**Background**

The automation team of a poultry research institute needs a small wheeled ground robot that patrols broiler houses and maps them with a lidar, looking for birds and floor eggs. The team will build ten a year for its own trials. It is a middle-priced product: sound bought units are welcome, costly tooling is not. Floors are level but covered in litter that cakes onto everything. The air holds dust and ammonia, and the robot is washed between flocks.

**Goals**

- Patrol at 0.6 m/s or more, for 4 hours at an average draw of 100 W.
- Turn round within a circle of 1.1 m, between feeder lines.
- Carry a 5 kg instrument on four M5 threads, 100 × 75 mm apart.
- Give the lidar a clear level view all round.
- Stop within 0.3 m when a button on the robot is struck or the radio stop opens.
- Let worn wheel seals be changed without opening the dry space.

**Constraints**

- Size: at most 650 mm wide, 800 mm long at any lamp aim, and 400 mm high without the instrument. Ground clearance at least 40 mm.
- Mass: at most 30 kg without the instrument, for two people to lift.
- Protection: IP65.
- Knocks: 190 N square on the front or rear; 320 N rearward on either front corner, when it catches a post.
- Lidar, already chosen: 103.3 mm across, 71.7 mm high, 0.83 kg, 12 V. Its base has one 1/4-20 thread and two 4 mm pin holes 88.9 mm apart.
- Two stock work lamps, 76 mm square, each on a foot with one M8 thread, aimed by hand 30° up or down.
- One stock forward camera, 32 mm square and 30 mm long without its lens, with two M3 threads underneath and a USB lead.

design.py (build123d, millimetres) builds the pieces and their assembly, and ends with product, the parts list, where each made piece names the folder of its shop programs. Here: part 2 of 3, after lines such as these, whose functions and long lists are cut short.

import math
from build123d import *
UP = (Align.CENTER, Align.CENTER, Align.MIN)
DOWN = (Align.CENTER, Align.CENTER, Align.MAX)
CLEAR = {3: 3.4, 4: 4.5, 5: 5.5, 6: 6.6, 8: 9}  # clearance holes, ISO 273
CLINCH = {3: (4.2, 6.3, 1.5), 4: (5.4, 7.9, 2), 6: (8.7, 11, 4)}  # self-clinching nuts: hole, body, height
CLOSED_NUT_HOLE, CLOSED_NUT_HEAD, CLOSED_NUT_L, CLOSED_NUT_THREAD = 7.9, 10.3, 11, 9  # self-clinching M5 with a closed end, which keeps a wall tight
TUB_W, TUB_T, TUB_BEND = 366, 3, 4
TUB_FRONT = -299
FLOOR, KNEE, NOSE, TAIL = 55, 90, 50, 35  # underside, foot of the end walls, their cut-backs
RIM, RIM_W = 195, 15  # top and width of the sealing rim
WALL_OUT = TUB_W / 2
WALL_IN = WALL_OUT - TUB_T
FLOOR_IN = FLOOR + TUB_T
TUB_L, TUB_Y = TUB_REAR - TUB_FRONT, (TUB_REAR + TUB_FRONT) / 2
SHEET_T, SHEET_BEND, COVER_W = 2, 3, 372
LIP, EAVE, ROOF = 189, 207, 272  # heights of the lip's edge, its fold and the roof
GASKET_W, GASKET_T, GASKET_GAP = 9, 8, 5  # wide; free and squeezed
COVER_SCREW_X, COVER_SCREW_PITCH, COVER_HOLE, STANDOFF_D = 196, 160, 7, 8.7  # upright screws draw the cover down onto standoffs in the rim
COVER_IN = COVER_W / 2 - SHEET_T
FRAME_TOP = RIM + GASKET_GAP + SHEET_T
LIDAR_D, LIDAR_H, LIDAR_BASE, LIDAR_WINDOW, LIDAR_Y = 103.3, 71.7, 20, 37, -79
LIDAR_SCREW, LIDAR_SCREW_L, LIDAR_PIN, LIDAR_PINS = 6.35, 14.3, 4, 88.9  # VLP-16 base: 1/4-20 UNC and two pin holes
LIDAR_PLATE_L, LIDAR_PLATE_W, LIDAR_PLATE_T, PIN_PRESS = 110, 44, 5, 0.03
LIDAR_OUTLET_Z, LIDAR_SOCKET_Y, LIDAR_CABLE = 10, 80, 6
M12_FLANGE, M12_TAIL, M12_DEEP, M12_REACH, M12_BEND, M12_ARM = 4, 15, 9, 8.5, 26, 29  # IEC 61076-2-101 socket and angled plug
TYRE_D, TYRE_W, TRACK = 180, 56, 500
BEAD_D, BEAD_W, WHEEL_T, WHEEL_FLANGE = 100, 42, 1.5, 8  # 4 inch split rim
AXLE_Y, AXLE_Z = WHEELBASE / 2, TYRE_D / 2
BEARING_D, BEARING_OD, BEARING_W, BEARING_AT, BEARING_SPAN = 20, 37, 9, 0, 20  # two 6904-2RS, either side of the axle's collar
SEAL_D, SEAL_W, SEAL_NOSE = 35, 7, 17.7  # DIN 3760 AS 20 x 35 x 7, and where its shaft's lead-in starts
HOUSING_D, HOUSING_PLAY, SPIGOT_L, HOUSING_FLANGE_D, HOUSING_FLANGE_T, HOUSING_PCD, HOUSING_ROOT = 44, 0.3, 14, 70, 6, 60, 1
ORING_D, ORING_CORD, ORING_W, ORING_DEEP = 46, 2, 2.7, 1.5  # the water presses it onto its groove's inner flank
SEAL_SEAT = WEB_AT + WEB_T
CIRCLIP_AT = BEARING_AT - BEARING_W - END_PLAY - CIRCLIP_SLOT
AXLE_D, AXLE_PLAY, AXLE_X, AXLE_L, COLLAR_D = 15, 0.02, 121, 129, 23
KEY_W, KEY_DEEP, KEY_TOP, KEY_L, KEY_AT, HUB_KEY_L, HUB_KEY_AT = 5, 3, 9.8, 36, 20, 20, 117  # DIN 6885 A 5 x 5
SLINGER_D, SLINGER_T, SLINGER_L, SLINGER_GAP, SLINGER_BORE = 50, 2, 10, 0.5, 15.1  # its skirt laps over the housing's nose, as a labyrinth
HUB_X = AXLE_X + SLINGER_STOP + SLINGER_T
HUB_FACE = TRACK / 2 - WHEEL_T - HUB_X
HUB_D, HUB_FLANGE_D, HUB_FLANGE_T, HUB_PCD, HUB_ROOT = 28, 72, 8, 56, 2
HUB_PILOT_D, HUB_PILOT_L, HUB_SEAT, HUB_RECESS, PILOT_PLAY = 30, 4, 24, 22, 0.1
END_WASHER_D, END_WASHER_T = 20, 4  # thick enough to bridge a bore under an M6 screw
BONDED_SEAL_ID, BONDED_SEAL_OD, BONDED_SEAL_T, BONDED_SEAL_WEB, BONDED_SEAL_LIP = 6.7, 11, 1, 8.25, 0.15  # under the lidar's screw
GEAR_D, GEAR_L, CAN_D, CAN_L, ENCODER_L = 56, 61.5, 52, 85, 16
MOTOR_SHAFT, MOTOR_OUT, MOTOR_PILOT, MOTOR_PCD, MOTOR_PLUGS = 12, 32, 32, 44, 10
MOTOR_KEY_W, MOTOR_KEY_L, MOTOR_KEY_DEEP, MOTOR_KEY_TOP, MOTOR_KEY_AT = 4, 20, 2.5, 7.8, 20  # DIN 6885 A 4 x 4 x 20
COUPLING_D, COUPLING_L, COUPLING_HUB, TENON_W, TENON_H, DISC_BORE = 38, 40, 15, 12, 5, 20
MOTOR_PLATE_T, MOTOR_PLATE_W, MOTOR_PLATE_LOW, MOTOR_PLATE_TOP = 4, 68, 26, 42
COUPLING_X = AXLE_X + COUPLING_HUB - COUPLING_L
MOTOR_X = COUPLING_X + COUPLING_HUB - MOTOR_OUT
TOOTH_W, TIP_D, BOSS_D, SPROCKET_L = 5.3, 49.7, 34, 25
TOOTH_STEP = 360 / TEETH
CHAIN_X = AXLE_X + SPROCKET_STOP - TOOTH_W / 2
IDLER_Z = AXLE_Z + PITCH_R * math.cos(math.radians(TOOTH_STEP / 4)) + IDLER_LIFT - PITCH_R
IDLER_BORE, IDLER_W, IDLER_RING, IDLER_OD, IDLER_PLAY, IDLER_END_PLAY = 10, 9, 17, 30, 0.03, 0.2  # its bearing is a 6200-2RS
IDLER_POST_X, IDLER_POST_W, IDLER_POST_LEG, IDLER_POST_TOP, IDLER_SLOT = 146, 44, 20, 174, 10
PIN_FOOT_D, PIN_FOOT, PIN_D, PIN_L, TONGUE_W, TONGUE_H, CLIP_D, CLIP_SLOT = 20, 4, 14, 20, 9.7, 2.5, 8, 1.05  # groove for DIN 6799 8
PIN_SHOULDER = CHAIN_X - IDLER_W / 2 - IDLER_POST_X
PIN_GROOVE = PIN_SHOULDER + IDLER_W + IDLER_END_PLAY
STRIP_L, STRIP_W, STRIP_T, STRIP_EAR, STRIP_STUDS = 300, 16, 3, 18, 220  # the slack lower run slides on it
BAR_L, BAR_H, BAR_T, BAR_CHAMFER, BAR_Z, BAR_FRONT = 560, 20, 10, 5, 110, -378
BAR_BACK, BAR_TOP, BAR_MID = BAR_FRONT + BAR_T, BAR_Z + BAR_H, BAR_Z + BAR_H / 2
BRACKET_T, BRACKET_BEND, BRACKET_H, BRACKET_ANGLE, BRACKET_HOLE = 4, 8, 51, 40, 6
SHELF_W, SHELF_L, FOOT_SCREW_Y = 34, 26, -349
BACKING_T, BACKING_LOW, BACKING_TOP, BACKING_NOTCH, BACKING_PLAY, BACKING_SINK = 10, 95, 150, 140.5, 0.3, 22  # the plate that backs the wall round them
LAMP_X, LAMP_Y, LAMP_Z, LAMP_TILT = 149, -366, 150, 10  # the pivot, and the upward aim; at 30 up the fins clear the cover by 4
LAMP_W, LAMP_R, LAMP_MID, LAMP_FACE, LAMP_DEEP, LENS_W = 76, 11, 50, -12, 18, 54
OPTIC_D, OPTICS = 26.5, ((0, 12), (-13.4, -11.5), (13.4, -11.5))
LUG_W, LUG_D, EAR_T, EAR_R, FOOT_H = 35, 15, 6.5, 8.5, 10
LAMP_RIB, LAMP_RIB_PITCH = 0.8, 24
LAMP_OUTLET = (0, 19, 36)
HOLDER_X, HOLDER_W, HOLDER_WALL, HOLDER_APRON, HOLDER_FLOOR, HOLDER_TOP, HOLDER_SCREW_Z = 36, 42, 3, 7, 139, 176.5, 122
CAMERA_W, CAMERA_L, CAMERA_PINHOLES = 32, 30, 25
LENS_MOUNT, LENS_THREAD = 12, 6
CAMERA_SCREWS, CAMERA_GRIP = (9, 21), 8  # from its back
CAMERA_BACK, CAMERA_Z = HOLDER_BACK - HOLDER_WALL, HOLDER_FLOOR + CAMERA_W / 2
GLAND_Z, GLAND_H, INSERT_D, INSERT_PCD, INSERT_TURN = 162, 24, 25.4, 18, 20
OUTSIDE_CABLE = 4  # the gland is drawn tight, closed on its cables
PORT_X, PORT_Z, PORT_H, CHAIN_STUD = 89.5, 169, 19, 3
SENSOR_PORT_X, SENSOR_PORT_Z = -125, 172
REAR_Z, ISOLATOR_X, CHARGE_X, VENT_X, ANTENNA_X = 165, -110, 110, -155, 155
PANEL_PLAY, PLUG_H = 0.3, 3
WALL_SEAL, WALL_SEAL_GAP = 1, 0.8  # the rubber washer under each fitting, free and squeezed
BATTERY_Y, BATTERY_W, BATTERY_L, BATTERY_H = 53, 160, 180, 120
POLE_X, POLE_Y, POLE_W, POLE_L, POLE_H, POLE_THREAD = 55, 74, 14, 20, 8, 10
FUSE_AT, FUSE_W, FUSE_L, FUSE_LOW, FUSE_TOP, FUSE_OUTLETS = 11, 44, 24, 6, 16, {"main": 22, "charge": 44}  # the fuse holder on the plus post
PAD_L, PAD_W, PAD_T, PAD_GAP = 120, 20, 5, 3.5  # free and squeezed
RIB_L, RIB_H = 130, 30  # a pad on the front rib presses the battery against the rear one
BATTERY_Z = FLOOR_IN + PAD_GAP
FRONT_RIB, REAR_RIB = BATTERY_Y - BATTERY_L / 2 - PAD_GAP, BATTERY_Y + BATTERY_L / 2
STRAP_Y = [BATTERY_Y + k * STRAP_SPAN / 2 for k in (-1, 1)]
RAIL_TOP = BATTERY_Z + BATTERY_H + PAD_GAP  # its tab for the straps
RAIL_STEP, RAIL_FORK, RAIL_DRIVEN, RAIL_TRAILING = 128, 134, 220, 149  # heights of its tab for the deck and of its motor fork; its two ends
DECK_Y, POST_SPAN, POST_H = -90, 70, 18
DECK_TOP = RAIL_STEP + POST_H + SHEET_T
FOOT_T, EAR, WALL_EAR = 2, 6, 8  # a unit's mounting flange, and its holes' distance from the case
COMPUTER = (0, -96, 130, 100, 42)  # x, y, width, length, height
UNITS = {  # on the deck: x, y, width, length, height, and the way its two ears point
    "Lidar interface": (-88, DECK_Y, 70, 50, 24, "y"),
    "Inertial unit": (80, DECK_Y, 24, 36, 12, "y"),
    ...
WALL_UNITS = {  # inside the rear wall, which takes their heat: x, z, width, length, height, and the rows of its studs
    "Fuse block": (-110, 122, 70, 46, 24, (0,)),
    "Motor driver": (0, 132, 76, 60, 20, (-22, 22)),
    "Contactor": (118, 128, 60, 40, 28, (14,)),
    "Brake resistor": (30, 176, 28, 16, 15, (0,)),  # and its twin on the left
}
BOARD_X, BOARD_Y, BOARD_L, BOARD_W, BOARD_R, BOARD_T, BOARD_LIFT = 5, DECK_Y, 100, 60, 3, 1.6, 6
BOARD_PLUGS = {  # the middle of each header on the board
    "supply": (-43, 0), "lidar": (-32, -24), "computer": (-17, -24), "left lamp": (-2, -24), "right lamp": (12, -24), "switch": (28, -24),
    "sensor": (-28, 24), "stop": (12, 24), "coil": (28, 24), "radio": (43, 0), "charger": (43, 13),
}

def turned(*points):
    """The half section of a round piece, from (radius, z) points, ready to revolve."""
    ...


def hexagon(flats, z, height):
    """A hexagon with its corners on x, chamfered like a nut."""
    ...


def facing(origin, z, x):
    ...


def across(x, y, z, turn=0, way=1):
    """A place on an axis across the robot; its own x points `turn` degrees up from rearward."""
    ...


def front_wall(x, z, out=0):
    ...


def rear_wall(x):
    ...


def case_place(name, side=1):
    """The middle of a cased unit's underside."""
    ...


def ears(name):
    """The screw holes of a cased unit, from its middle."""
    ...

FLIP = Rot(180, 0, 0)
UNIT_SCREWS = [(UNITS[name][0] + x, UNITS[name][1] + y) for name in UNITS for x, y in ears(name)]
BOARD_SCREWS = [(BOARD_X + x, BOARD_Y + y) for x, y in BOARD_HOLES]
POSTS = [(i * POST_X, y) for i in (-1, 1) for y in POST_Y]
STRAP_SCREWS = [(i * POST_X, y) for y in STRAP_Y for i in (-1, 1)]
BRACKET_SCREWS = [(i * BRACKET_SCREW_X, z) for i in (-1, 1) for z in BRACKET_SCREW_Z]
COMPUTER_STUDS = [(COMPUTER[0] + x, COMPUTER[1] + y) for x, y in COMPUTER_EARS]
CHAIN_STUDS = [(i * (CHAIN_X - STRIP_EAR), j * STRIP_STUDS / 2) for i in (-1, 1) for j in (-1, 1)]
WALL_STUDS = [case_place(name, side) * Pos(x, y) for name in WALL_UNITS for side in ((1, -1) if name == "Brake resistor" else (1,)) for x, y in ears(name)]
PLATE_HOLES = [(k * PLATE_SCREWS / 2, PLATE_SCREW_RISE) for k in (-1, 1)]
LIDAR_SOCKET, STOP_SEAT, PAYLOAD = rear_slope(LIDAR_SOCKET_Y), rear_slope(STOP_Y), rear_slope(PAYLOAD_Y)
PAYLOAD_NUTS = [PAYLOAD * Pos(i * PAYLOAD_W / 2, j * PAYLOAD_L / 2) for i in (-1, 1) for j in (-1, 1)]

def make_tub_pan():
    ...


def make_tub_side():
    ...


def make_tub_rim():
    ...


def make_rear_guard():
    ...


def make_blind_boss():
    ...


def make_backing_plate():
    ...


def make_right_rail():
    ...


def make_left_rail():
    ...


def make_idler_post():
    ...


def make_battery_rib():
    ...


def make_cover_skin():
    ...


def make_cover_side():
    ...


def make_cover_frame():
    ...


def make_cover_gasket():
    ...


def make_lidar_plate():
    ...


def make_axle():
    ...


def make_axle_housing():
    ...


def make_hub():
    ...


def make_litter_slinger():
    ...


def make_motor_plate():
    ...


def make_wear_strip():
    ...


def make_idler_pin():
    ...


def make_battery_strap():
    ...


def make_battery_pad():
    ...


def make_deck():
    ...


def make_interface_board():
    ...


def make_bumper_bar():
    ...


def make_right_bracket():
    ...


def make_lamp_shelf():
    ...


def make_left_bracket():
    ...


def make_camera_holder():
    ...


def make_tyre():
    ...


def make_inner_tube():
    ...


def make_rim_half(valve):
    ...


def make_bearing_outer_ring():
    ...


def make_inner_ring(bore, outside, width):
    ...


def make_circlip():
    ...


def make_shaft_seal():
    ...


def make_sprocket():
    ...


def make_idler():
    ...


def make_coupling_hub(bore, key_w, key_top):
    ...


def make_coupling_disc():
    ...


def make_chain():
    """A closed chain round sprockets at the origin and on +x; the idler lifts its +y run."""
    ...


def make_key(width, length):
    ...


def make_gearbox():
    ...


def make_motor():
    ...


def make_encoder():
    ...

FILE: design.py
def make_motor_shaft():
    with BuildPart() as shaft:
        with Locations((0, 0, -10)):
            Cylinder(MOTOR_SHAFT / 2, MOTOR_OUT + 10, align=UP)
        chamfer(shaft.edges().group_by(Axis.Z)[-1], 0.4)
        with BuildSketch(Plane.YZ.offset(MOTOR_SHAFT / 2 - MOTOR_KEY_DEEP)), Locations((0, MOTOR_KEY_AT)):
            SlotOverall(MOTOR_KEY_L, MOTOR_KEY_W, rotation=90)
        extrude(amount=MOTOR_KEY_DEEP, mode=Mode.SUBTRACT)
    return shaft.part


# Bought: lidar, lamp and camera
def make_lidar_base():
    r = LIDAR_D / 2
    with BuildPart() as base:
        revolve(turned((0, 0), (r - 1, 0), (r, 1), (r, LIDAR_BASE - 0.5), (r - 0.5, LIDAR_BASE), (6, LIDAR_BASE), (6, LIDAR_BASE + 30), (0, LIDAR_BASE + 30)), Axis.Z)
        with Locations(Pos(0, r - 2, LIDAR_OUTLET_Z) * Rot(-90, 0, 0)):  # cable outlet
            Cylinder(5.5, 14, align=UP)
        with Locations(FLIP):
            Hole(LIDAR_SCREW / 2, 8)
            with GridLocations(LIDAR_PINS, 0, 2, 1):
                Hole(LIDAR_PIN / 2 + 0.05, 6)
    return base.part


def make_lidar_window():
    with BuildPart() as window:
        with Locations((0, 0, LIDAR_BASE)):
            Cylinder(LIDAR_D / 2 - 0.7, LIDAR_WINDOW, align=UP)
        Hole(LIDAR_D / 2 - 3)
    return window.part


def make_lidar_cap():
    r, low, seam = LIDAR_D / 2, LIDAR_BASE + LIDAR_WINDOW, LIDAR_H - 5.5
    with BuildPart() as cap:
        revolve(turned((r - 3, low), (r - 0.5, low), (r, low + 0.5), (r, seam - 0.3), (r - 0.3, seam), (r, seam + 0.3), (r, LIDAR_H - 0.8, 1), (r - 12, LIDAR_H), (0, LIDAR_H),
                       (0, LIDAR_H - 3), (r - 3, LIDAR_H - 3)), Axis.Z)
    return cap.part


def make_lidar_rotor():  # its boards, bearings and motor are left out
    with BuildPart() as rotor:
        with Locations((0, 0, LIDAR_BASE + 0.5)):
            Cylinder(45, LIDAR_H - LIDAR_BASE - 6, align=UP)
        with Locations((0, -34, LIDAR_BASE + 4)):
            Box(90, 20, LIDAR_WINDOW - 4, align=(Align.CENTER, Align.MAX, Align.MIN), mode=Mode.SUBTRACT)
        with Locations(Pos(0, -34, LIDAR_BASE + LIDAR_WINDOW / 2 + 1) * Rot(90, 0, 0)), GridLocations(26, 0, 2, 1):  # laser and receiver lenses
            Cylinder(12, 4, align=UP)
        Hole(6.05)
    return rotor.part


LAMP_FRONT = Plane((0, LAMP_FACE, LAMP_MID), x_dir=(1, 0, 0), z_dir=(0, -1, 0))


def make_lamp_housing():
    with BuildPart() as housing:
        with BuildSketch(LAMP_FRONT):
            RectangleRounded(LAMP_W, LAMP_W, LAMP_R)
        extrude(amount=-LAMP_DEEP)
        fillet(housing.edges().group_by(Axis.Y)[0], 2)
        with BuildSketch(LAMP_FRONT.offset(-LAMP_DEEP)):
            RectangleRounded(LAMP_W - 8, LAMP_W - 8, LAMP_R)
        extrude(amount=-6, taper=45)
        with BuildSketch(LAMP_FRONT.offset(-LAMP_DEEP)):  # cooling fins
            with Locations((0, 7)), GridLocations(7, 0, 8, 1):
                Rectangle(2, 38)
        extrude(amount=-17)
        with BuildSketch(LAMP_FRONT.offset(-LAMP_DEEP)):  # low ribs over the top and the sides
            with PolarLocations(LAMP_W / 2, 3, 0, 270), GridLocations(0, LAMP_RIB_PITCH, 1, 3):
                Rectangle(2 * LAMP_RIB, 2)
        extrude(amount=LAMP_DEEP / 2)
        with Locations(LAMP_OUTLET):
            Box(10, 12, 12, align=UP)
        for width, radius, depth in ((LAMP_W - 10, 7, 1.5), (LENS_W, 3, LAMP_DEEP - 2)):  # the bezel's step, and the room for the optics
            with BuildSketch(LAMP_FRONT):
                RectangleRounded(width, width, radius)
            extrude(amount=-depth, mode=Mode.SUBTRACT)
        with BuildSketch(LAMP_FRONT.offset(-1.5)), PolarLocations(LENS_W / 2 + 3, 4):
            Rectangle(6, 1.6)
        extrude(amount=1)
        with Locations(Rot(0, 90, 0)):  # the lug and its three ribs
            Cylinder(LUG_D / 2, LUG_W)
        with GridLocations(LUG_W / 2 - 1.75, 0, 3, 1):
            Box(3.5, LUG_D - 3, LAMP_MID - LAMP_W / 2 + 2, align=UP)
        with Locations((0, 3, 0)):
            Box(LUG_W, 4, LAMP_MID - LAMP_W / 2 + 2, align=UP)
        with Locations(Rot(0, 90, 0)):
            Cylinder(4.1, LUG_W, mode=Mode.SUBTRACT)
    return housing.part


def make_lamp_lens():
    with BuildPart() as lens:
        with BuildSketch(LAMP_FRONT.offset(-1)):
            RectangleRounded(LENS_W, LENS_W, 3)
        extrude(amount=-2)
    return lens.part


def make_lamp_optics():
    with BuildPart() as optics:
        with BuildSketch(LAMP_FRONT.offset(-3)):
            RectangleRounded(LENS_W, LENS_W, 3)
        extrude(amount=-7)
        r = OPTIC_D / 2
        cup = Solid.revolve(turned((0, 0), (r, 0), (r - 1, -1.5), (r - 3, -1.5), (r - 5, -4), (r - 7, -4), (3, -7), (0, -7)).face(), 360, Axis.Z)
        with Locations(LAMP_FRONT.offset(-3)), Locations(*OPTICS):
            add(cup, mode=Mode.SUBTRACT)
    return optics.part


def make_lamp_leds():
    with BuildPart() as leds:
        with BuildSketch(LAMP_FRONT.offset(-10)):
            RectangleRounded(LENS_W, LENS_W, 3)
        extrude(amount=12 - LAMP_DEEP)
        with Locations(LAMP_FRONT.offset(-10)), Locations(*OPTICS):
            Cylinder(2.5, 2, align=UP)
    return leds.part


def make_lamp_foot():
    ground, screw = BAR_TOP - LAMP_Z, FOOT_SCREW_Y - LAMP_Y
    with BuildPart() as foot:
        with BuildSketch(Plane.XZ.offset(EAR_R)):
            half = LUG_W / 2
            Polygon((-half, ground), (half, ground), (half + EAR_T, ground + 6), (half + EAR_T, 0), (half, 0), (half, ground + FOOT_H), (-half, ground + FOOT_H), (-half, 0), (-half - EAR_T, 0),
                    (-half - EAR_T, ground + 6), align=None)
        extrude(amount=-2 * EAR_R)
        with BuildSketch(Plane.YZ.offset(half), Plane.YZ.offset(-half - EAR_T)):
            Circle(EAR_R)
        extrude(amount=EAR_T)
        with Locations((0, -EAR_R - 2, ground)):
            Box(LUG_W, screw + EAR_R + 12, FOOT_H, align=(Align.CENTER, Align.MIN, Align.MIN))
        chamfer(foot.edges().filter_by(Axis.X).group_by(Axis.Y)[0].sort_by(Axis.Z)[-1], 1)
        with Locations(Rot(0, 90, 0)):
            Hole(4.1)
        with Locations((0, screw, ground + FOOT_H)):  # M8
            Hole(4, FOOT_H)
    return foot.part


def make_camera():
    with BuildPart() as camera:  # it looks along +z, from its back at z = 0
        Box(CAMERA_W, CAMERA_W, CAMERA_L, align=UP)
        chamfer(camera.edges().filter_by(Axis.Z), 2)
        revolve(turned((20, CAMERA_L), (24, CAMERA_L - 12), (24, CAMERA_L)), Axis.Z, mode=Mode.SUBTRACT)
        with Locations((0, 0, CAMERA_L)):  # S-mount, M12 x 0.5
            Hole(LENS_MOUNT / 2, LENS_THREAD + 1)
        with Locations((0, 0, CAMERA_L)), GridLocations(CAMERA_PINHOLES, 0, 2, 1):  # either side of the lens
            Hole(1, 1)
        with Locations(*[Pos(0, -CAMERA_W / 2, z) * Rot(90, 0, 0) for z in CAMERA_SCREWS]):  # M3
            Hole(1.5, 6)
    return camera.part


def make_camera_lens():
    with BuildPart() as lens:
        revolve(turned((0, -LENS_THREAD), (LENS_MOUNT / 2, -LENS_THREAD), (LENS_MOUNT / 2, 0), (10, 0), (10, 3), (9, 3), (9, 4), (9.8, 4), (9.8, 7), (9, 7), (9, 8), (9.5, 8), (9.5, 11), (8.5, 12), (4.5, 12), (4.5, 14), (3.2, 14), (3.2, 13), (2, 13.6), (0, 13.8)), Axis.Z)
        with Locations((0, 0, 4)), PolarLocations(9.8, 36):  # the knurl of its locking ring
            Box(0.6, 0.7, 3, align=UP, mode=Mode.SUBTRACT)
    return lens.part


# Bought: fittings; each seats on the wall at z = 0
def make_panel_nut(thread, flats, height):
    with BuildPart() as nut:
        add(hexagon(flats, 0, height))
        Hole(thread / 2)
    return nut.part


def make_gland(thread, flats, height, bore):
    with BuildPart() as gland:
        add(hexagon(flats, 0, height / 4))
        dome = 0.46 * flats
        revolve(turned((0, -11), (thread / 2, -11), (thread / 2, 0), (dome, 0), (dome, height, dome - bore / 2 - 0.4), (0, height)), Axis.Z)
        Hole(bore / 2)
    return gland.part


def make_gland_insert():
    with BuildPart() as insert:
        with Locations((0, 0, GLAND_H)):
            Cylinder(INSERT_D / 2, 14, align=DOWN)
            with PolarLocations(INSERT_PCD / 2, 3, INSERT_TURN + 60):
                Hole(OUTSIDE_CABLE / 2, 14)
            with PolarLocations(INSERT_PCD / 2, 3, INSERT_TURN):  # spare holes, shut by their skins
                Hole(2.5, 10)
    return insert.part


def make_port(thread, flats, height, chained=False):
    """A sealed socket with its screw cap on."""
    cap = flats / 2 - 2
    with BuildPart() as port:
        add(hexagon(flats, 0, 6))
        revolve(turned((0, -16), (thread / 2, -16), (thread / 2, 0), (cap - 1.5, 0), (cap - 1.5, 7), (cap, 7), (cap, height, 1.5), (0, height)), Axis.Z)
        with Locations((0, 0, 8)), PolarLocations(cap, 8):  # grip ribs
            Cylinder(0.8, height - 10, align=UP)
        if chained:
            with Locations((0, 0, height)):
                Hole(CHAIN_STUD / 2 - 0.03, CHAIN_STUD)
    return port.part


def make_sensor_port():
    strap, socket = Spline((3, -7, 11), (11, -19, 10), (10, -26, 7), (0, -29, 4), (-9, -23, 3), (-5, -9, 3)), make_port(16, 24, 15)
    with BuildPart() as port:
        add(socket, rotation=(0, 0, 30))
        with BuildSketch(Plane(strap @ 0, z_dir=strap % 0)):  # the strap that keeps its cap
            Circle(1.2)
        sweep(path=strap)
    return port.part


def make_lidar_socket():
    with BuildPart() as socket:  # its contacts are left out
        revolve(turned((0, -M12_TAIL), (8, -M12_TAIL), (8, 0), (10, 0), (10, M12_FLANGE, 0.4), (6, M12_FLANGE), (6, M12_FLANGE - M12_DEEP), (0, M12_FLANGE - M12_DEEP)), Axis.Z)
    return socket.part


def make_lidar_plug():
    with BuildPart() as body:  # one with its threaded ring
        revolve(turned((0, 0), (6, 0), (6, M12_REACH), (10, M12_REACH), (10, 14), (9.5, 14), (9.5, M12_BEND + 9.5, 6), (0, M12_BEND + 9.5)), Axis.Z)
        with Locations(Pos(0, 0, M12_BEND) * Rot(90, 0, 0)):
            Cone(9, 6, M12_ARM, align=UP)
    return body.part


def make_bead_chain(back):
    """From the cap's middle down, and up again to the point `back` on the port's flange."""
    path = Spline((0, 0, PORT_H + 1.3), (0, -5, PORT_H + 2.2), (0, -18, PORT_H + 1.5), (back[0] / 4, -29, PORT_H - 4), (back[0], -25, 7), back)
    count = round(path.length / 3.3)
    beads = [path.position_at(k / count) for k in range(count + 1)]
    with BuildPart() as chain:
        with Locations(*beads):
            Sphere(1.2)
        add([Solid.make_cylinder(0.35, (b - a).length, Plane(a, z_dir=b - a)) for a, b in zip(beads, beads[1:])])
        with Locations((0, 0, PORT_H)):
            Cylinder(2.2, 1.6, align=UP)
            Cylinder(CHAIN_STUD / 2, CHAIN_STUD - 0.5, align=DOWN)
    return chain.part


def make_stop_body():
    with BuildPart() as body:
        revolve(turned((0, -30), (9.5, -30, 1), (9.5, -13), (11, -13), (11, 0), (14.75, 0), (14.75, 11, 1.2), (9.15, 11), (9.15, 5), (0, 5)), Axis.Z)
        with Locations((0, 0, -30)):  # keyed plug of its contacts
            Box(11, 9, PLUG_H, align=DOWN)
    return body.part


def make_stop_head():
    with BuildPart() as head:
        revolve(turned((0, 10), (9, 10), (9, 20), (20, 20, 1.5), (20, 39, 9.5), (0, 39)), Axis.Z)
    return head.part


def make_isolator():
    with BuildPart() as isolator:
        revolve(turned((0, -34), (9.5, -34), (9.5, -14), (11, -14), (11, 0), (19, 0), (19, 6, 2), (3.05, 6), (3.05, -3.9), (5.1, -3.9), (5.1, -6.1), (0, -6.1)), Axis.Z)
        with Locations((0, 0, -34)), GridLocations(12, 0, 2, 1):  # its two terminals
            Cylinder(3, 6, align=DOWN)
    return isolator.part


def make_isolator_knob():
    with BuildPart() as knob:
        with Locations((0, 0, 6)):
            Cylinder(15, 5, align=UP)
        with BuildSketch(Plane.XY.offset(6)):
            SlotOverall(40, 9, rotation=90)
        extrude(amount=18)
        revolve(turned((0, -6), (5, -6), (5, -4), (3, -4), (3, 6), (0, 6)), Axis.Z)  # its spindle
    return knob.part


def make_vent():
    with BuildPart() as vent:
        add(hexagon(17, 0, 3))
        revolve(turned((0, -10), (6, -10), (6, 0), (7.5, 0), (7.5, 7, 2), (0, 7)), Axis.Z)
    return vent.part


def make_antenna():
    with BuildPart() as antenna:
        add(hexagon(14, 0, 4))
        revolve(turned((0, -12), (5, -12), (5, 26, 3), (0, 26)), Axis.Z)
        with Locations(Pos(0, 0, 20) * Rot(-90, 0, 0)):
            Cone(4.8, 3.5, 70, align=UP)
    return antenna.part


# Bought: battery and electronics
def make_battery():
    with BuildPart() as battery:
        with BuildSketch():
            RectangleRounded(BATTERY_W, BATTERY_L, 6)
        extrude(amount=BATTERY_H)
        chamfer(battery.edges().group_by(Axis.Z)[-1], 1.5)
        with Locations((-POLE_X, POLE_Y, BATTERY_H), (POLE_X, POLE_Y, BATTERY_H)):  # terminals with their boots
            Box(POLE_W, POLE_L, POLE_H, align=UP)
        with Locations((-POLE_X, POLE_Y, BATTERY_H + POLE_H)):  # M6
            Hole(3, POLE_THREAD)
    return battery.part


def make_main_fuse():
    with BuildPart() as fuse:  # its foot lies on the plus post
        with Locations((-POLE_W / 2, 0)):
            Box(POLE_W / 2 + FUSE_AT, POLE_L, FOOT_T, align=(Align.MIN, Align.CENTER, Align.MIN))
        Hole(CLEAR[6] / 2)
        with BuildSketch(Plane.XY.offset(-FUSE_LOW)), Locations((FUSE_AT + FUSE_W / 2, 0)):
            RectangleRounded(FUSE_W, FUSE_L, 2)
        extrude(amount=FUSE_LOW + FUSE_TOP)
        with Locations(*[(x, FUSE_L / 2, FUSE_TOP / 2) for x in FUSE_OUTLETS.values()]):
            Box(11, 2 * PLUG_H, 9)
    return fuse.part


SOCKETS = {  # each unit's sockets, from the middle of its underside: the face, and the place on it
    "Lidar interface": {"lidar": ("top", -18, 12), "net": ("top", 10, -14), "12 V": ("top", 22, 4)},
    "Network switch": {"port": ("front", -30, 14), "computer": ("front", 30, 14), "lidar": ("top", -34, 14), "radio": ("top", 34, -14), "12 V": ("top", 34, 14)},
    "Converter": {"in": ("top", -12, 20), "out": ("top", 12, 20)},
    "Inertial unit": {"usb": ("top", 0, -8)},
    "Radio": {"stop": ("top", -14, 24), "net": ("top", -10, -14), "aerial": ("top", 8, 24)},
    "Computer": {name: ("top", 18 * k - 54, -34) for k, name in enumerate(("24 V", "driver", "board", "camera", "net", "inertial", "port"))},
    "Fuse block": {"converter": ("top", -24, 13), "computer": ("top", 8, 13), "minus": ("top", 24, 13), "plus": ("top", -8, -13), "driver minus": ("top", 8, -13), "driver plus": ("top", 24, -13)},
    "Motor driver": {"plus": ("top", -27, -20), "minus": ("top", -9, -20), "left encoder": ("top", 9, -20),
                     "right encoder": ("top", -27, 18), "computer": ("top", -9, 18), "left motor": ("top", 9, 18), "right motor": ("top", 27, 18)},
    "Contactor": {"right in": ("top", -22, 13), "left in": ("top", -7, 13), "right brake": ("top", 7, 13), "left brake": ("top", 22, 13),
                  "right motor": ("top", -10, -10), "left motor": ("top", 6, -10), "coil": ("top", 22, -10)},
    "Brake resistor": {"leads": ("top", 0, 0)},
}
CASES = {name: unit[2:5] for name, unit in {**UNITS, **WALL_UNITS, "Computer": COMPUTER}.items()}
FINS = {"Computer": range(-20, 45, 8), "Motor driver": (-6, 2), "Converter": (-14, -7, 0, 7)}  # the y of each groove in a lid


def socket_place(name, which):
    _, l, h = CASES[name]
    face, a, b = SOCKETS[name][which]
    return Pos(a, b, h) if face == "top" else facing((a, -l / 2, b), (0, -1, 0), (1, 0, 0))


def make_unit(name):
    """A cased unit on its flange, with a keyed plug in each socket."""
    (w, l, h), holes, screw = CASES[name], ears(name), 3 if name in UNITS else 4
    reach = [2 * max(abs(p[k]) for p in holes) + 3 * screw for k in (0, 1)]
    with BuildPart() as unit:
        with BuildSketch():
            RectangleRounded(w, l, 3)
        extrude(amount=h)
        chamfer(unit.edges().group_by(Axis.Z)[-1], 1)
        with BuildSketch():
            RectangleRounded(max(reach[0], 14), max(reach[1], 14), 3)
            with Locations(*holes):
                Circle(CLEAR[screw] / 2 + 0.2, mode=Mode.SUBTRACT)
        extrude(amount=FOOT_T)
        if name in FINS:
            with Locations(*[(0, y, h) for y in FINS[name]]):
                Box(w, 4, 6, align=DOWN, mode=Mode.SUBTRACT)
        with Locations(*[socket_place(name, which) for which in SOCKETS[name]]):
            Box(11, 9, PLUG_H, align=UP)
    return unit.part


# Standard parts
def make_screw(kind, d, length):
    tip = [(0, -length), (d / 2 - 0.5, -length), (d / 2, 0.5 - length)]
    key = {3: 2, 4: 2.5, 5: 3, 6: 4, 8: 5}.get(d, 3.97)
    with BuildPart() as screw:
        if kind == "hexagon":
            top = {6: 4, 8: 5.3}[d]
            add(hexagon({6: 10, 8: 13}[d], 0, top))
            revolve(turned(*tip, (d / 2, 0), (0, 0)), Axis.Z)
            return screw.part
        if kind == "button":
            r, top = {3: 2.85, 4: 3.8, 5: 4.75, 6: 5.25, 8: 7}.get(d, 5.55), 0.55 * d
            head = [(d / 2, 0), (r, 0), (r, 0.55 * top, 0.6 * top), (0.45 * r + 0.3, top)]
        elif kind == "pan":
            r, top = 4.75, 3.7
            head = [(d / 2, 0), (r, 0), (r, top, 2.2)]
        elif kind == "cap":
            r, top = {3: 2.75, 4: 3.5, 5: 4.25}[d], d
            head = [(d / 2, 0), (r, 0), (r, top - 0.3), (r - 0.3, top)]
        elif kind == "countersunk":
            top, head = 0, [(d / 2, -0.62 * d), (1.12 * d, 0)]
        else:
            top, head, key = 0, [(d / 2, 0)], d / 2
        revolve(turned(*tip, *head, (0, top)), Axis.Z)
        with BuildSketch(Plane.XY.offset(top)):
            if kind == "pan":
                Rectangle(5, 1.1)
                Rectangle(1.1, 5)
            else:
                RegularPolygon(key / 2, 6, major_radius=False)
        extrude(amount=-0.38 * d, mode=Mode.SUBTRACT)
    return screw.part


def make_lock_nut(d):
    flats, body, top = {4: (7, 3.2, 5), 6: (10, 5.2, 7), 8: (13, 6.8, 9.2)}[d]
    with BuildPart() as nut:
        add(hexagon(flats, 0, body))
        revolve(turned((0, body), (0.47 * flats, body), (0.47 * flats, top, 1), (0, top)), Axis.Z)
        Hole(d / 2)
    return nut.part


def make_washer(bore, outside, thick):
    with BuildPart() as washer:
        Cylinder(outside / 2, thick, align=UP)
        Hole(bore / 2)
    return washer.part


def make_clinch_nut(d):
    shank, body, height = CLINCH[d]
    with BuildPart() as nut:
        Cylinder(body / 2, height, align=UP)
        Cylinder(shank / 2, 0.9, align=DOWN)
        Hole(d / 2)
    return nut.part


def make_closed_nut():
    shank, head = CLOSED_NUT_HOLE / 2, CLOSED_NUT_HEAD / 2
    with BuildPart() as nut:
        revolve(turned((2.5, -1.4), (shank, -1.4), (shank, 0), (head, 0), (head, 3), (3.8, 3), (3.8, CLOSED_NUT_L, 1), (0, CLOSED_NUT_L), (0, CLOSED_NUT_THREAD), (2.5, CLOSED_NUT_THREAD)), Axis.Z)
    return nut.part


def make_pin(d, length):
    with BuildPart() as pin:
        Cylinder(d / 2, length, align=UP)
        chamfer(pin.edges().group_by(Axis.Z)[-1], 0.4)
    return pin.part


def make_post():
    with BuildPart() as post:
        add(hexagon(7, 0, POST_H))
        Cylinder(2, 8, align=DOWN)
        with Locations((0, 0, POST_H)):
            Hole(2, 8)
    return post.part


def make_e_clip():
    with BuildPart() as clip:
        with BuildSketch():
            Circle(8)
            Circle(CLIP_D / 2, mode=Mode.SUBTRACT)
            Polygon((0, -3.2), (8, -4), (8, 4), (0, 3.2), align=None, mode=Mode.SUBTRACT)
        extrude(amount=1)
    return clip.part


def make_bonded_seal_ring():
    with BuildPart() as ring:
        with BuildSketch():
            Circle(BONDED_SEAL_OD / 2)
            Circle(BONDED_SEAL_WEB / 2, mode=Mode.SUBTRACT)
        extrude(amount=BONDED_SEAL_T)
    return ring.part


def make_bonded_seal_lip():
    r, w = BONDED_SEAL_ID / 2, BONDED_SEAL_WEB / 2 - 0.01
    with BuildPart() as lip:
        with BuildSketch(Plane.XZ):  # highest near the bore, sloping to the steel
            Polygon((r, 0.3 * BONDED_SEAL_T), (r + 0.25 * (w - r), -BONDED_SEAL_LIP), (r + 0.5 * (w - r), -BONDED_SEAL_LIP), (w, 0), (w, BONDED_SEAL_T),
                    (r + 0.5 * (w - r), BONDED_SEAL_T + BONDED_SEAL_LIP), (r + 0.25 * (w - r), BONDED_SEAL_T + BONDED_SEAL_LIP), (r, 0.7 * BONDED_SEAL_T), align=None)
        revolve(axis=Axis.Z)
    return lip.part


def make_o_ring():
    with BuildPart() as ring:
        Torus((ORING_D + ORING_CORD) / 2, ORING_CORD / 2)
    return ring.part


# Places. The right drive is laid out, with its motor at the rear; the left one is the same, turned half round.
SIDES = [Rot(0, 0, 0), Rot(0, 0, 180)]
DRIVEN_TURN, TRAILING_TURN = 5.5 * TOOTH_STEP, 5 * TOOTH_STEP  # of each keyway, so that the teeth meet the rollers
STATIONS = [(side, y, turn) for side in SIDES for y, turn in ((AXLE_Y, DRIVEN_TURN), (-AXLE_Y, TRAILING_TURN))]
WHEEL_NAMES = ["right rear wheel", "right front wheel", "left front wheel", "left rear wheel"]


def on_axles(x, way=1, turn=0):
    """At x on each axle, turned with its keyway."""
    return [side * across(x, y, AXLE_Z, key + turn, way) for side, y, key in STATIONS]


def at_axles(x, way=1):
    """At x round each axle, upright."""
    return [side * across(x, y, AXLE_Z, 90, way) for side, y, _ in STATIONS]


def threefold(places):
    return [place * Rot(0, 0, 120 * k) * Pos(HOUSING_PCD / 2, 0) for place in places for k in range(3)]


def fourfold(places, pcd):
    return [place * Rot(0, 0, 45 + 90 * k) * Pos(pcd / 2, 0) for place in places for k in range(4)]


def radial(place, z, r, turn=0):
    return place * Pos(0, 0, z) * Rot(0, 0, turn) * Pos(r, 0) * Rot(0, 90, 0)


BEARING_X = (WALL_OUT + BEARING_AT - BEARING_W, WALL_OUT + BEARING_AT + BEARING_SPAN)
SPROCKETS = on_axles(CHAIN_X, -1)
MOTORS = [side * across(MOTOR_X, AXLE_Y, AXLE_Z) for side in SIDES]
MOTOR_SHAFTS = on_axles(MOTOR_X, 1, -90)[::2]
MOTOR_HUBS = on_axles(COUPLING_X, 1, -90)[::2]
AXLE_HUBS = on_axles(COUPLING_X + COUPLING_L, -1)[::2]
PLATE_SEATS = [place * Pos(x, y) * FLIP for place in MOTORS for x, y in PLATE_HOLES]
WHEELS = on_axles(TRACK / 2)
IDLER_PINS = [side * across(IDLER_POST_X, 0, IDLER_Z, 270) for side in SIDES]
IDLERS = [side * across(CHAIN_X, 0, IDLER_Z, 90) for side in SIDES]
COVER_SCREWS = [(k * COVER_SCREW_X, TUB_Y + (n - 1.5) * COVER_SCREW_PITCH) for k in (1, -1) for n in range(4)]
PLUS_POST = Pos(-POLE_X, BATTERY_Y + POLE_Y, BATTERY_Z + BATTERY_H + POLE_H)
PIVOTS = [Pos(k * LAMP_X, LAMP_Y, LAMP_Z) for k in (-1, 1)]
LAMPS = [pivot * Rot(-LAMP_TILT, 0, 0) for pivot in PIVOTS]
LIDAR = Pos(0, LIDAR_Y, ROOF)
UNDER_LIDAR = LIDAR * Pos(0, 0, -SHEET_T - LIDAR_PLATE_T) * FLIP
CAMERA = front_wall(HOLDER_X, CAMERA_Z, TUB_FRONT - CAMERA_BACK)
BEHIND = Pos(0, 0, -TUB_T) * FLIP  # a nut on the wall's inside
BENEATH = Pos(0, 0, -SHEET_T) * FLIP  # and one on the cover's
SEATED = Pos(0, 0, WALL_SEAL_GAP)  # a fitting on its rubber washer
LIDAR_PLUG = LIDAR_SOCKET * SEATED * Pos(0, 0, M12_FLANGE - M12_REACH)


def copies(part, places):
    return [place * part for place in places]


# Wiring
S, E = "as at the start", "as at the end"


def spot(place, x=0, y=0, z=0):
    return tuple((place * Pos(x, y, z)).position)


def plug(name, which, side=1):
    return spot(case_place(name, side) * socket_place(name, which), z=PLUG_H)


def fuse_outlet(which):
    return spot(PLUS_POST, FUSE_OUTLETS[which], FUSE_L / 2 + PLUG_H, FUSE_TOP / 2)


def minus_post(x):
    return spot(PLUS_POST, 2 * POLE_X + x, POLE_L / 2, -POLE_H / 2)


def behind(x, depth, across_by=0, up=0):
    """A terminal on the back of a fitting in the rear wall."""
    return spot(rear_wall(x) * SEATED, -across_by, up, -depth)


def header(which):
    return (BOARD_X + BOARD_PLUGS[which][0], BOARD_Y + BOARD_PLUGS[which][1], DECK_TOP + BOARD_LIFT + BOARD_T)


def motor_plug(side, which):
    return spot(MOTORS[side], {"power": -1, "encoder": 1}[which] * MOTOR_PLUGS, 0, -GEAR_L - CAN_L - ENCODER_L - 4)


def gland_way(hole, out):
    """A point on the axis of one of the front gland's three used holes, so far out from the wall."""
    return spot(front_wall(0, GLAND_Z, out) * Rot(0, 0, INSERT_TURN + 60 + 120 * hole), INSERT_PCD / 2)


def arch(z):
    return (S, S, z), (E, E, z)


def bow(y):
    return (S, y, S), (E, y, E)


def cable(d, colour, *points, ends_on="frame"):
    """A cable through straight runs, with bends of 3.2 diameters between them."""
    corners = [Vector(*[points[0][k] if v == S else points[-1][k] if v == E else v for k, v in enumerate(p)]) for p in points]
    ways = [(b - a).normalized() for a, b in zip(corners, corners[1:])]
    marks = [(corners[0], ways[0])]
    for corner, a, b in zip(corners[1:], ways, ways[1:]):
        lead = max(3.2 * d * math.tan(math.radians(a.get_angle(b)) / 2), d)
        marks += [(corner - a * lead, a), (corner + b * lead, b)]
    marks.append((corners[-1], ways[-1]))
    kept = [marks[0]]
    for point, way in marks[1:-1]:
        if (point - kept[-1][0]).dot(way) > 1.5 and (corners[-1] - point).length > 1.5:
            kept.append((point, way))
    through = [["frame", [round(v, 1) for v in point], [round(v, 3) for v in way]] for point, way in kept + [marks[-1]]]
    through[-1][0] = ends_on
    return {"d": d, "finish": colour + " rubber", "through": through}


# Entries of the product
def named(piece, *numbers):
    return [f"{piece}-{n}" for n in numbers]


def span(piece, first, last):
    return named(piece, *range(first, last + 1))


def bought(name, material, finish, grams, threads=(), **more):
    return {"bought": name, "material": material, "finish": finish, "grams": grams, **({"threads": list(threads)} if threads else {}), **more}


def thread(male, d, pitch, start, end):
    return {"male": male, "d": d, "pitch": pitch, "from": [0, 0, start] if isinstance(start, (int, float)) else list(start), "to": [0, 0, end] if isinstance(end, (int, float)) else list(end)}


def stainless(name):
    return {"bought": name, "material": "stainless steel 304", "finish": "stainless steel"}


def put(names, way, travel):
    return {"put": names, "from": list(way), "travel": travel}


def lower(names, *moves):
    """It is lowered into the open tub, then makes these moves backward."""
    return {"put": names, "path": [*map(list, moves), [0, 0, 200]]}


def outward(place, turn=0, length=1):
    """Away from a shaft's axis, so many degrees round from its keyway."""
    return spot(Pos(-place.position) * place * Rot(0, 0, turn), length)


def bearing(n):
    return [f"Bearing {ring} ring-{n}" for ring in ("inner", "outer")]


def axle_steps(n):
    """One cartridge is built on the bench and screwed to the wall from outside; its sprocket follows inside."""
    k = 1 if n < 3 else -1
    out, inward, drive = (k, 0, 0), (-k, 0, 0), (n + 1) // 2
    steps = [
        {"group": f"cartridge {n}", "steps": [
            {"put": named("Axle", n)}, put(bearing(n), inward, 70), put(bearing(n + 4), out, 55), put(named("Axle housing", n), out, 90), put(named("Circlip", n), inward, 60),
            put(named("Shaft seal", n), out, 45), put(named("Housing O-ring", n), inward, 70), put(named("Axle key", n), outward(SPROCKETS[n - 1]), 25)]},
        put([f"@cartridge {n}"], out, 80), put(span("Housing screw", 3 * n - 2, 3 * n), out, 85),
        lower(named("Sprocket", n), (-42 * k, 0, 0)), *[lower(named("Sprocket set screw", 2 * n - 1 + j), outward(SPROCKETS[n - 1], 90 * j, 15)) for j in (0, 1)]]
    if n % 2:
        steps += [lower(named("Axle coupling hub", drive), (-17 * k, 0, 0)), lower(named("Coupling set screw", drive), outward(AXLE_HUBS[drive - 1], 0, 15))]
    return steps

def drive_steps(n):
    """Motor, idler and chain of one side."""
    k = 1 if n == 1 else -1
    out = (k, 0, 0)
    return [
        {"group": f"motor {n}", "steps": [
            {"put": [f"{part}-{n}" for part in ("Gearbox", "Motor", "Encoder", "Motor shaft")]}, put(named("Motor plate", n), out, 40),
            put(span("Thread-locked motor screw", 4 * n - 3, 4 * n), out, 45), put(named("Motor key", n), outward(MOTOR_SHAFTS[n - 1]), 15),
            put(named("Motor coupling hub", n), out, 25), put(named("Coupling set screw", n + 2), outward(MOTOR_HUBS[n - 1]), 30), put(named("Coupling disc", n), out, 15)]},
        lower([f"@motor {n}"], (-6 * k, 0, 0)),
        lower(named("Plate washer", 2 * n - 1, 2 * n), (-6 * k, 0, 0)), lower(named("Plate screw", 2 * n - 1, 2 * n), (-20 * k, 0, 0)),
        {"group": f"idler {n}", "steps": [{"put": named("Idler pin", n)}, put([f"Idler-{n}", f"Idler inner ring-{n}"], out, 25), put(named("Idler clip", n), (0, 0, 1), 35)]},
        lower([f"@idler {n}"], (3 * k, 0, 0), (0, 55, 0), (-25 * k, 0, 0)), lower(named("Idler washer", n), (-6 * k, 0, 0)), lower(named("Idler screw", n), (-20 * k, 0, 0)),
        {"put": named("Chain", n), "in_place": "threaded"},
    ]


def wheel_steps(n):
    way = (1 if n < 3 else -1, 0, 0)
    return [
        put(named("Litter slinger", n), way, 50), put(named("Hub key", n), outward(WHEELS[n - 1]), 15),
        {"group": f"wheel {n}", "steps": [
            {"put": named("Hub", n)}, put([f"{part}-{n}" for part in ("Tyre", "Inner tube", "Outer rim", "Inner rim")], way, 50),
            put(span("Wheel bolt", 4 * n - 3, 4 * n), way, 55), put(span("Wheel nut", 4 * n - 3, 4 * n), (-way[0], 0, 0), 50)]},
        put([f"@wheel {n}"], way, 50), put(named("Hub washer", n), way, 45), put(named("Thread-locked hub screw", n), way, 55),
    ]


if __name__ == "__main__":
    pivot_end = LUG_W / 2 + EAR_T
    key_back, motor_key_back, hub_middle = AXLE_D / 2 - KEY_DEEP + KEY_W, MOTOR_SHAFT / 2 - MOTOR_KEY_DEEP + MOTOR_KEY_W, (COUPLING_HUB - TENON_H) / 2
    assembly = Compound(children=[
        make_tub_pan(),  # Tub pan-1
        *copies(make_tub_side(), [Pos(WALL_IN, 0), Pos(-WALL_OUT, 0)]),  # Tub side
        Pos(0, TUB_Y, RIM - TUB_T) * make_tub_rim(),  # Tub rim-1
        make_right_rail(),  # Right rail-1
        make_left_rail(),  # Left rail-1
        *copies(make_idler_post(), [side * Pos(IDLER_POST_X, 0) for side in SIDES]),  # Idler post
        *copies(make_battery_rib(), [Pos(0, y, FLOOR_IN) * side * Rot(90, 0, 0) for y, side in zip((FRONT_RIB, REAR_RIB), SIDES)]),  # Battery rib
        make_rear_guard(),  # Rear guard-1
        *copies(make_pin(4, 12), [Pos(x, y, FLOOR) for x, y in COMPUTER_STUDS + CHAIN_STUDS] + [place * Pos(0, 0, -TUB_T) for place in WALL_STUDS]),  # Clinch stud
        *copies(make_washer(6, STANDOFF_D, TUB_T + GASKET_GAP), [Pos(x, y, RIM - TUB_T) for x, y in COVER_SCREWS]),  # Cover standoff
        *copies(make_closed_nut(), threefold(at_axles(WALL_IN, -1)) + [place * BENEATH for place in PAYLOAD_NUTS]),  # Closed nut
        *copies(make_clinch_nut(6), [place * Pos(0, 0, -MOTOR_PLATE_T - TUB_T) * FLIP for place in PLATE_SEATS]),  # Clinch nut M6
        *copies(make_blind_boss(), [front_wall(x, z) * BEHIND for x, z in BRACKET_SCREWS]),  # Blind boss
        front_wall(0, 0) * Pos(0, 0, -TUB_T - BACKING_T) * make_backing_plate(),  # Backing plate-1
        *copies(make_clinch_nut(4), [Pos(x, y, z - TUB_T) * FLIP for z, spots in ((RAIL_TOP, STRAP_SCREWS), (RAIL_STEP, POSTS)) for x, y in spots]),  # Clinch nut M4
        Pos(0, TUB_Y, RIM + (GASKET_GAP - GASKET_T) / 2) * make_cover_gasket(),  # Cover gasket-1

        make_cover_skin(),  # Cover skin-1
        *copies(make_cover_side(), [Pos(COVER_IN, 0), Pos(-COVER_IN - SHEET_T, 0)]),  # Cover side
        Pos(0, TUB_Y, RIM + GASKET_GAP) * make_cover_frame(),  # Cover frame-1
        *copies(make_screw("button", 6, 12), [Pos(x, y, FRAME_TOP) for x, y in COVER_SCREWS]),  # Cover screw
        *copies(make_screw("button", 5, 8), PAYLOAD_NUTS),  # Payload screw
        LIDAR * Pos(0, 0, -SHEET_T - LIDAR_PLATE_T) * make_lidar_plate(),  # Lidar plate-1
        *copies(make_pin(LIDAR_PIN, 12), [LIDAR * Pos(k * LIDAR_PINS / 2, 0, -SHEET_T - LIDAR_PLATE_T) for k in (-1, 1)]),  # Lidar pin
        UNDER_LIDAR * make_bonded_seal_ring(),  # Bonded seal ring-1
        UNDER_LIDAR * make_bonded_seal_lip(),  # Bonded seal lip-1
        UNDER_LIDAR * Pos(0, 0, BONDED_SEAL_T) * make_screw("button", LIDAR_SCREW, LIDAR_SCREW_L),  # Lidar screw-1
        LIDAR * make_lidar_base(),  # Lidar base-1
        LIDAR * make_lidar_window(),  # Lidar window-1
        LIDAR * make_lidar_cap(),  # Lidar cap-1
        LIDAR * make_lidar_rotor(),  # Lidar rotor-1
        LIDAR_SOCKET * SEATED * make_lidar_socket(),  # Lidar socket-1
        LIDAR_SOCKET * BENEATH * make_panel_nut(16, 22, 5),  # Lidar socket nut-1
        LIDAR_PLUG * make_lidar_plug(),  # Lidar plug-1
        STOP_SEAT * SEATED * make_stop_body(),  # Stop button body-1
        STOP_SEAT * SEATED * make_stop_head(),  # Stop button head-1

        *copies(make_axle_housing(), at_axles(WALL_OUT)),  # Axle housing
        *copies(make_o_ring(), at_axles(WALL_OUT + ORING_DEEP / 2)),  # Housing O-ring
        *copies(make_screw("cap", 5, 16), threefold(at_axles(WALL_OUT + HOUSING_FLANGE_T))),  # Housing screw
        *copies(make_bearing_outer_ring(), [place for x in BEARING_X for place in at_axles(x)]),  # Bearing outer ring
        *copies(make_inner_ring(BEARING_D, BEARING_D + 5.5, BEARING_W), [place for x in BEARING_X for place in on_axles(x)]),  # Bearing inner ring
        *copies(make_circlip(), at_axles(WALL_OUT + CIRCLIP_AT)),  # Circlip
        *copies(make_shaft_seal(), at_axles(WALL_OUT + SEAL_SEAT + SEAL_W, -1)),  # Shaft seal
        *copies(make_axle(), on_axles(AXLE_X)),  # Axle
        *copies(make_sprocket(), SPROCKETS),  # Sprocket
        *copies(make_key(KEY_W, KEY_L), [radial(place, KEY_AT, AXLE_D / 2 - KEY_DEEP) for place in on_axles(AXLE_X)]),  # Axle key
        *copies(make_key(KEY_W, HUB_KEY_L), [radial(place, HUB_KEY_AT, AXLE_D / 2 - KEY_DEEP) for place in on_axles(AXLE_X)]),  # Hub key
        *copies(make_screw("set", 5, 8), [radial(place, SPROCKET_L / 2, r + 8, turn) for place in SPROCKETS for turn, r in ((0, key_back), (90, (AXLE_D - AXLE_PLAY) / 2))]),  # Sprocket set screw
        *copies(make_litter_slinger(), on_axles(HUB_X - SLINGER_T)),  # Litter slinger
        *copies(make_hub(), on_axles(HUB_X)),  # Hub
        *copies(make_washer(6.4, END_WASHER_D, END_WASHER_T), on_axles(HUB_X + HUB_SEAT)),  # Hub washer
        *copies(make_screw("button", 6, 20), on_axles(HUB_X + HUB_SEAT + END_WASHER_T)),  # Thread-locked hub screw
        *copies(make_tyre(), WHEELS),  # Tyre
        *copies(make_inner_tube(), WHEELS),  # Inner tube
        *copies(make_rim_half(True), WHEELS),  # Outer rim
        *copies(make_rim_half(False), on_axles(TRACK / 2, -1)),  # Inner rim
        *copies(make_screw("hexagon", 6, 20), fourfold(on_axles(TRACK / 2 + WHEEL_T), HUB_PCD)),  # Wheel bolt
        *copies(make_lock_nut(6), fourfold(on_axles(HUB_X + HUB_FACE - HUB_FLANGE_T, -1), HUB_PCD)),  # Wheel nut

        *copies(make_gearbox(), MOTORS),  # Gearbox
        *copies(make_motor(), MOTORS),  # Motor
        *copies(make_encoder(), MOTORS),  # Encoder
        *copies(make_motor_shaft(), MOTOR_SHAFTS),  # Motor shaft
        *copies(make_key(MOTOR_KEY_W, MOTOR_KEY_L), [radial(place, MOTOR_KEY_AT, MOTOR_SHAFT / 2 - MOTOR_KEY_DEEP) for place in MOTOR_SHAFTS]),  # Motor key
        *copies(make_motor_plate(), MOTORS),  # Motor plate
        *copies(make_screw("button", 5, 12), fourfold([place * Pos(0, 0, MOTOR_PLATE_T) for place in MOTORS], MOTOR_PCD)),  # Thread-locked motor screw
        *copies(make_washer(6.4, 12, 1.6), PLATE_SEATS),  # Plate washer
        *copies(make_screw("hexagon", 6, 16), [place * Pos(0, 0, 1.6) for place in PLATE_SEATS]),  # Plate screw
        *copies(make_coupling_hub(MOTOR_SHAFT, MOTOR_KEY_W, MOTOR_KEY_TOP), MOTOR_HUBS),  # Motor coupling hub
        *copies(make_coupling_disc(), [place * Pos(0, 0, COUPLING_HUB - TENON_H) for place in MOTOR_HUBS]),  # Coupling disc
        *copies(make_coupling_hub(AXLE_D, KEY_W, KEY_TOP), AXLE_HUBS),  # Axle coupling hub
        *copies(make_screw("set", 5, 8), [radial(place, hub_middle, r + 8) for hubs, r in ((AXLE_HUBS, key_back), (MOTOR_HUBS, motor_key_back)) for place in hubs]),  # Coupling set screw
        *copies(make_chain(), [side * across(CHAIN_X, AXLE_Y, AXLE_Z, 180, -1) for side in SIDES]),  # Chain
        *copies(make_wear_strip(), [side * Pos(CHAIN_X, 0, FLOOR_IN) for side in SIDES]),  # Wear strip
        *copies(make_idler_pin(), IDLER_PINS),  # Idler pin
        *copies(make_idler(), IDLERS),  # Idler
        *copies(make_inner_ring(IDLER_BORE, IDLER_RING, IDLER_W), [place * Pos(0, 0, PIN_SHOULDER) for place in IDLER_PINS]),  # Idler inner ring
        *copies(make_e_clip(), [place * Pos(0, 0, PIN_GROOVE) for place in IDLER_PINS]),  # Idler clip
        *copies(make_washer(6.4, END_WASHER_D, END_WASHER_T), [place * BEHIND for place in IDLER_PINS]),  # Idler washer
        *copies(make_screw("hexagon", 6, 12), [place * BEHIND * Pos(0, 0, END_WASHER_T) for place in IDLER_PINS]),  # Idler screw

        case_place("Computer") * make_unit("Computer"),  # Computer-1
        case_place("Fuse block") * make_unit("Fuse block"),  # Fuse block-1
        case_place("Motor driver") * make_unit("Motor driver"),  # Motor driver-1
        case_place("Contactor") * make_unit("Contactor"),  # Contactor-1
        *copies(make_unit("Brake resistor"), [case_place("Brake resistor", side) for side in (1, -1)]),  # Brake resistor
        *copies(make_lock_nut(4), [Pos(x, y, FLOOR_IN + t) for t, spots in ((FOOT_T, COMPUTER_STUDS), (STRIP_T, CHAIN_STUDS)) for x, y in spots] + [place * Pos(0, 0, FOOT_T) for place in WALL_STUDS]),  # Stud nut
        *copies(make_battery_pad(), [Pos(0, y, z) for z in (FLOOR_IN, RAIL_TOP - PAD_T) for y in STRAP_Y] + [Pos(0, FRONT_RIB, FLOOR_IN + RIB_H / 2) * Rot(-90, 0, 0)]),  # Battery pad
        Pos(0, BATTERY_Y, BATTERY_Z) * make_battery(),  # Battery-1
        PLUS_POST * make_main_fuse(),  # Main fuse-1
        PLUS_POST * Pos(0, 0, FOOT_T) * make_screw("hexagon", 6, 10),  # Terminal screw-1
        *copies(make_battery_strap(), [Pos(0, y, RAIL_TOP) for y in STRAP_Y]),  # Battery strap
        *copies(make_screw("button", 4, 8), [Pos(x, y, RAIL_TOP + SHEET_T) for x, y in STRAP_SCREWS] + [Pos(x, y, DECK_TOP) for x, y in POSTS]),  # Deck screw
        *copies(make_post(), [Pos(x, y, RAIL_STEP) for x, y in POSTS]),  # Deck post
        Pos(0, 0, DECK_TOP) * make_deck(),  # Deck-1
        *copies(make_clinch_nut(3), [Pos(x, y, DECK_TOP - SHEET_T) * FLIP for x, y in UNIT_SCREWS]),  # Clinch nut M3
        *copies(make_washer(3, CLINCH[3][0], SHEET_T + BOARD_LIFT), [Pos(x, y, DECK_TOP - SHEET_T) for x, y in BOARD_SCREWS]),  # Board standoff
        Pos(BOARD_X, BOARD_Y, DECK_TOP + BOARD_LIFT) * make_interface_board(),  # Interface board-1
        case_place("Lidar interface") * make_unit("Lidar interface"),  # Lidar interface-1
        case_place("Network switch") * make_unit("Network switch"),  # Network switch-1
        case_place("Converter") * make_unit("Converter"),  # Converter-1
        case_place("Inertial unit") * make_unit("Inertial unit"),  # Inertial unit-1
        case_place("Radio") * make_unit("Radio"),  # Radio-1
        *copies(make_screw("button", 3, 8), [Pos(x, y, DECK_TOP + FOOT_T) for x, y in UNIT_SCREWS] + [Pos(x, y, DECK_TOP + BOARD_LIFT + BOARD_T) for x, y in BOARD_SCREWS]),  # Unit screw

        front_wall(0, GLAND_Z) * SEATED * Rot(0, 0, 30) * make_gland(32, 41, GLAND_H, INSERT_D),  # Front gland-1
        front_wall(0, GLAND_Z) * SEATED * make_gland_insert(),  # Gland insert-1
        front_wall(0, GLAND_Z) * BEHIND * make_panel_nut(32, 41, 7),  # Front gland nut-1
        front_wall(-PORT_X, PORT_Z) * SEATED * make_port(22, 32, PORT_H, True),  # Network port-1
        front_wall(PORT_X, PORT_Z) * SEATED * Rot(0, 0, 30) * make_port(22, 32, PORT_H, True),  # USB port-1
        front_wall(-PORT_X, PORT_Z) * SEATED * make_bead_chain((19.5, -2, 3)),  # Left bead chain-1
        front_wall(PORT_X, PORT_Z) * SEATED * make_bead_chain((0, -20, 3)),  # Right bead chain-1
        front_wall(SENSOR_PORT_X, SENSOR_PORT_Z) * SEATED * make_sensor_port(),  # Sensor port-1
        front_wall(SENSOR_PORT_X, SENSOR_PORT_Z) * BEHIND * make_panel_nut(16, 22, 5),  # Sensor port nut-1
        rear_wall(ISOLATOR_X) * SEATED * make_isolator(),  # Isolator-1
        rear_wall(ISOLATOR_X) * SEATED * make_isolator_knob(),  # Isolator knob-1
        rear_wall(CHARGE_X) * SEATED * make_port(22, 32, PORT_H),  # Charge socket-1
        *copies(make_panel_nut(22, 27, 6), [front_wall(k * PORT_X, PORT_Z) * BEHIND for k in (-1, 1)] + [rear_wall(x) * BEHIND for x in (ISOLATOR_X, CHARGE_X)] + [STOP_SEAT * BENEATH]),  # Panel nut
        rear_wall(VENT_X) * SEATED * make_vent(),  # Membrane vent-1
        rear_wall(VENT_X) * BEHIND * make_panel_nut(12, 17, 5),  # Vent nut-1
        rear_wall(ANTENNA_X) * SEATED * make_antenna(),  # Antenna-1
        rear_wall(ANTENNA_X) * BEHIND * make_panel_nut(10, 14, 4),  # Antenna nut-1
        front_wall(0, GLAND_Z) * make_washer(32, 40, WALL_SEAL),  # Sealing washer M32-1
        *copies(make_washer(22, 29, WALL_SEAL), [front_wall(k * PORT_X, PORT_Z) for k in (-1, 1)] + [rear_wall(x) for x in (ISOLATOR_X, CHARGE_X)] + [STOP_SEAT]),  # Sealing washer M22
        *copies(make_washer(16, 21, WALL_SEAL), [front_wall(SENSOR_PORT_X, SENSOR_PORT_Z), LIDAR_SOCKET]),  # Sealing washer M16
        rear_wall(VENT_X) * make_washer(12, 16, WALL_SEAL),  # Sealing washer M12-1
        rear_wall(ANTENNA_X) * make_washer(10, 14, WALL_SEAL),  # Sealing washer M10-1

        make_left_bracket(),  # Left bracket-1
        make_right_bracket(),  # Right bracket-1
        *copies(make_lamp_shelf(), [Pos(k * LAMP_X, BAR_BACK + BRACKET_T, BAR_TOP - BRACKET_T) for k in (-1, 1)]),  # Lamp shelf
        *copies(make_screw("pan", 5, 16), [front_wall(x, z, BRACKET_T) for x, z in BRACKET_SCREWS]),  # Bracket screw
        front_wall(0, BAR_MID, TUB_FRONT - BAR_FRONT) * make_bumper_bar(),  # Bumper bar-1
        *copies(make_screw("countersunk", 5, 16), [front_wall(k * LAMP_X, BAR_MID, TUB_FRONT - BAR_FRONT - 0.05) for k in (-1, 1)]),  # Bar screw
        *copies(make_lamp_foot(), PIVOTS),  # Lamp foot
        *copies(make_screw("button", 8, 12), [Pos(k * LAMP_X, FOOT_SCREW_Y, BAR_TOP - BRACKET_T) * FLIP for k in (-1, 1)]),  # Foot screw
        *copies(make_lamp_housing(), LAMPS),  # Lamp housing
        *copies(make_lamp_lens(), LAMPS),  # Lamp lens
        *copies(make_lamp_optics(), LAMPS),  # Lamp optics
        *copies(make_lamp_leds(), LAMPS),  # Lamp LEDs
        *copies(make_washer(8.4, 16, 1.6), [pivot * across(-pivot_end, 0, 0, 0, -1) for pivot in PIVOTS]),  # Pivot washer
        *copies(make_screw("hexagon", 8, 60), [pivot * across(-pivot_end - 1.6, 0, 0, 0, -1) for pivot in PIVOTS]),  # Pivot bolt
        *copies(make_lock_nut(8), [pivot * across(pivot_end, 0, 0) for pivot in PIVOTS]),  # Pivot nut
        Pos(HOLDER_X, 0) * make_camera_holder(),  # Camera holder-1
        front_wall(HOLDER_X, HOLDER_SCREW_Z, TUB_FRONT - BAR_FRONT + HOLDER_APRON - 4.2) * make_screw("cap", 4, 12),  # Holder screw-1
        CAMERA * make_camera(),  # Camera-1
        CAMERA * Pos(0, 0, CAMERA_L) * make_camera_lens(),  # Camera lens-1
        *copies(make_screw("cap", 3, 12), [Pos(HOLDER_X, CAMERA_BACK - y, HOLDER_FLOOR - CAMERA_GRIP) * FLIP for y in CAMERA_SCREWS]),  # Camera screw
    ])

    BEIGE, ALU = "#d9cba6 paint", "aluminium 5052-H32"
    WHEEL = "pneumatic wheel 180 x 56 on a 4 inch split rim, sawtooth tread, with inner tube, 40 kg"
    BEARING = "ball bearing 6904-2RS, 20 x 37 x 9, sealed"
    COUPLING = "Oldham coupling 38 x 40, keyed bores 12 and 15, 28 N m, offset to 2.5"
    IDLER = "idler sprocket 06B-1, 15 teeth, on a sealed ball bearing 6200-2RS, bore 10"
    MOTOR = "planetary gear motor 56 mm, 24 V, 100 W, 51:1, 80 rpm, 8 N m, with encoder and suppression capacitors"
    PUCK = "lidar scanner VLP-16, 16 channels, 12 V 8 W, IP67, with its motor and encoder"
    LAMP = "LED work lamp 76 mm, 12 V 9 W, IP67, with its foot"
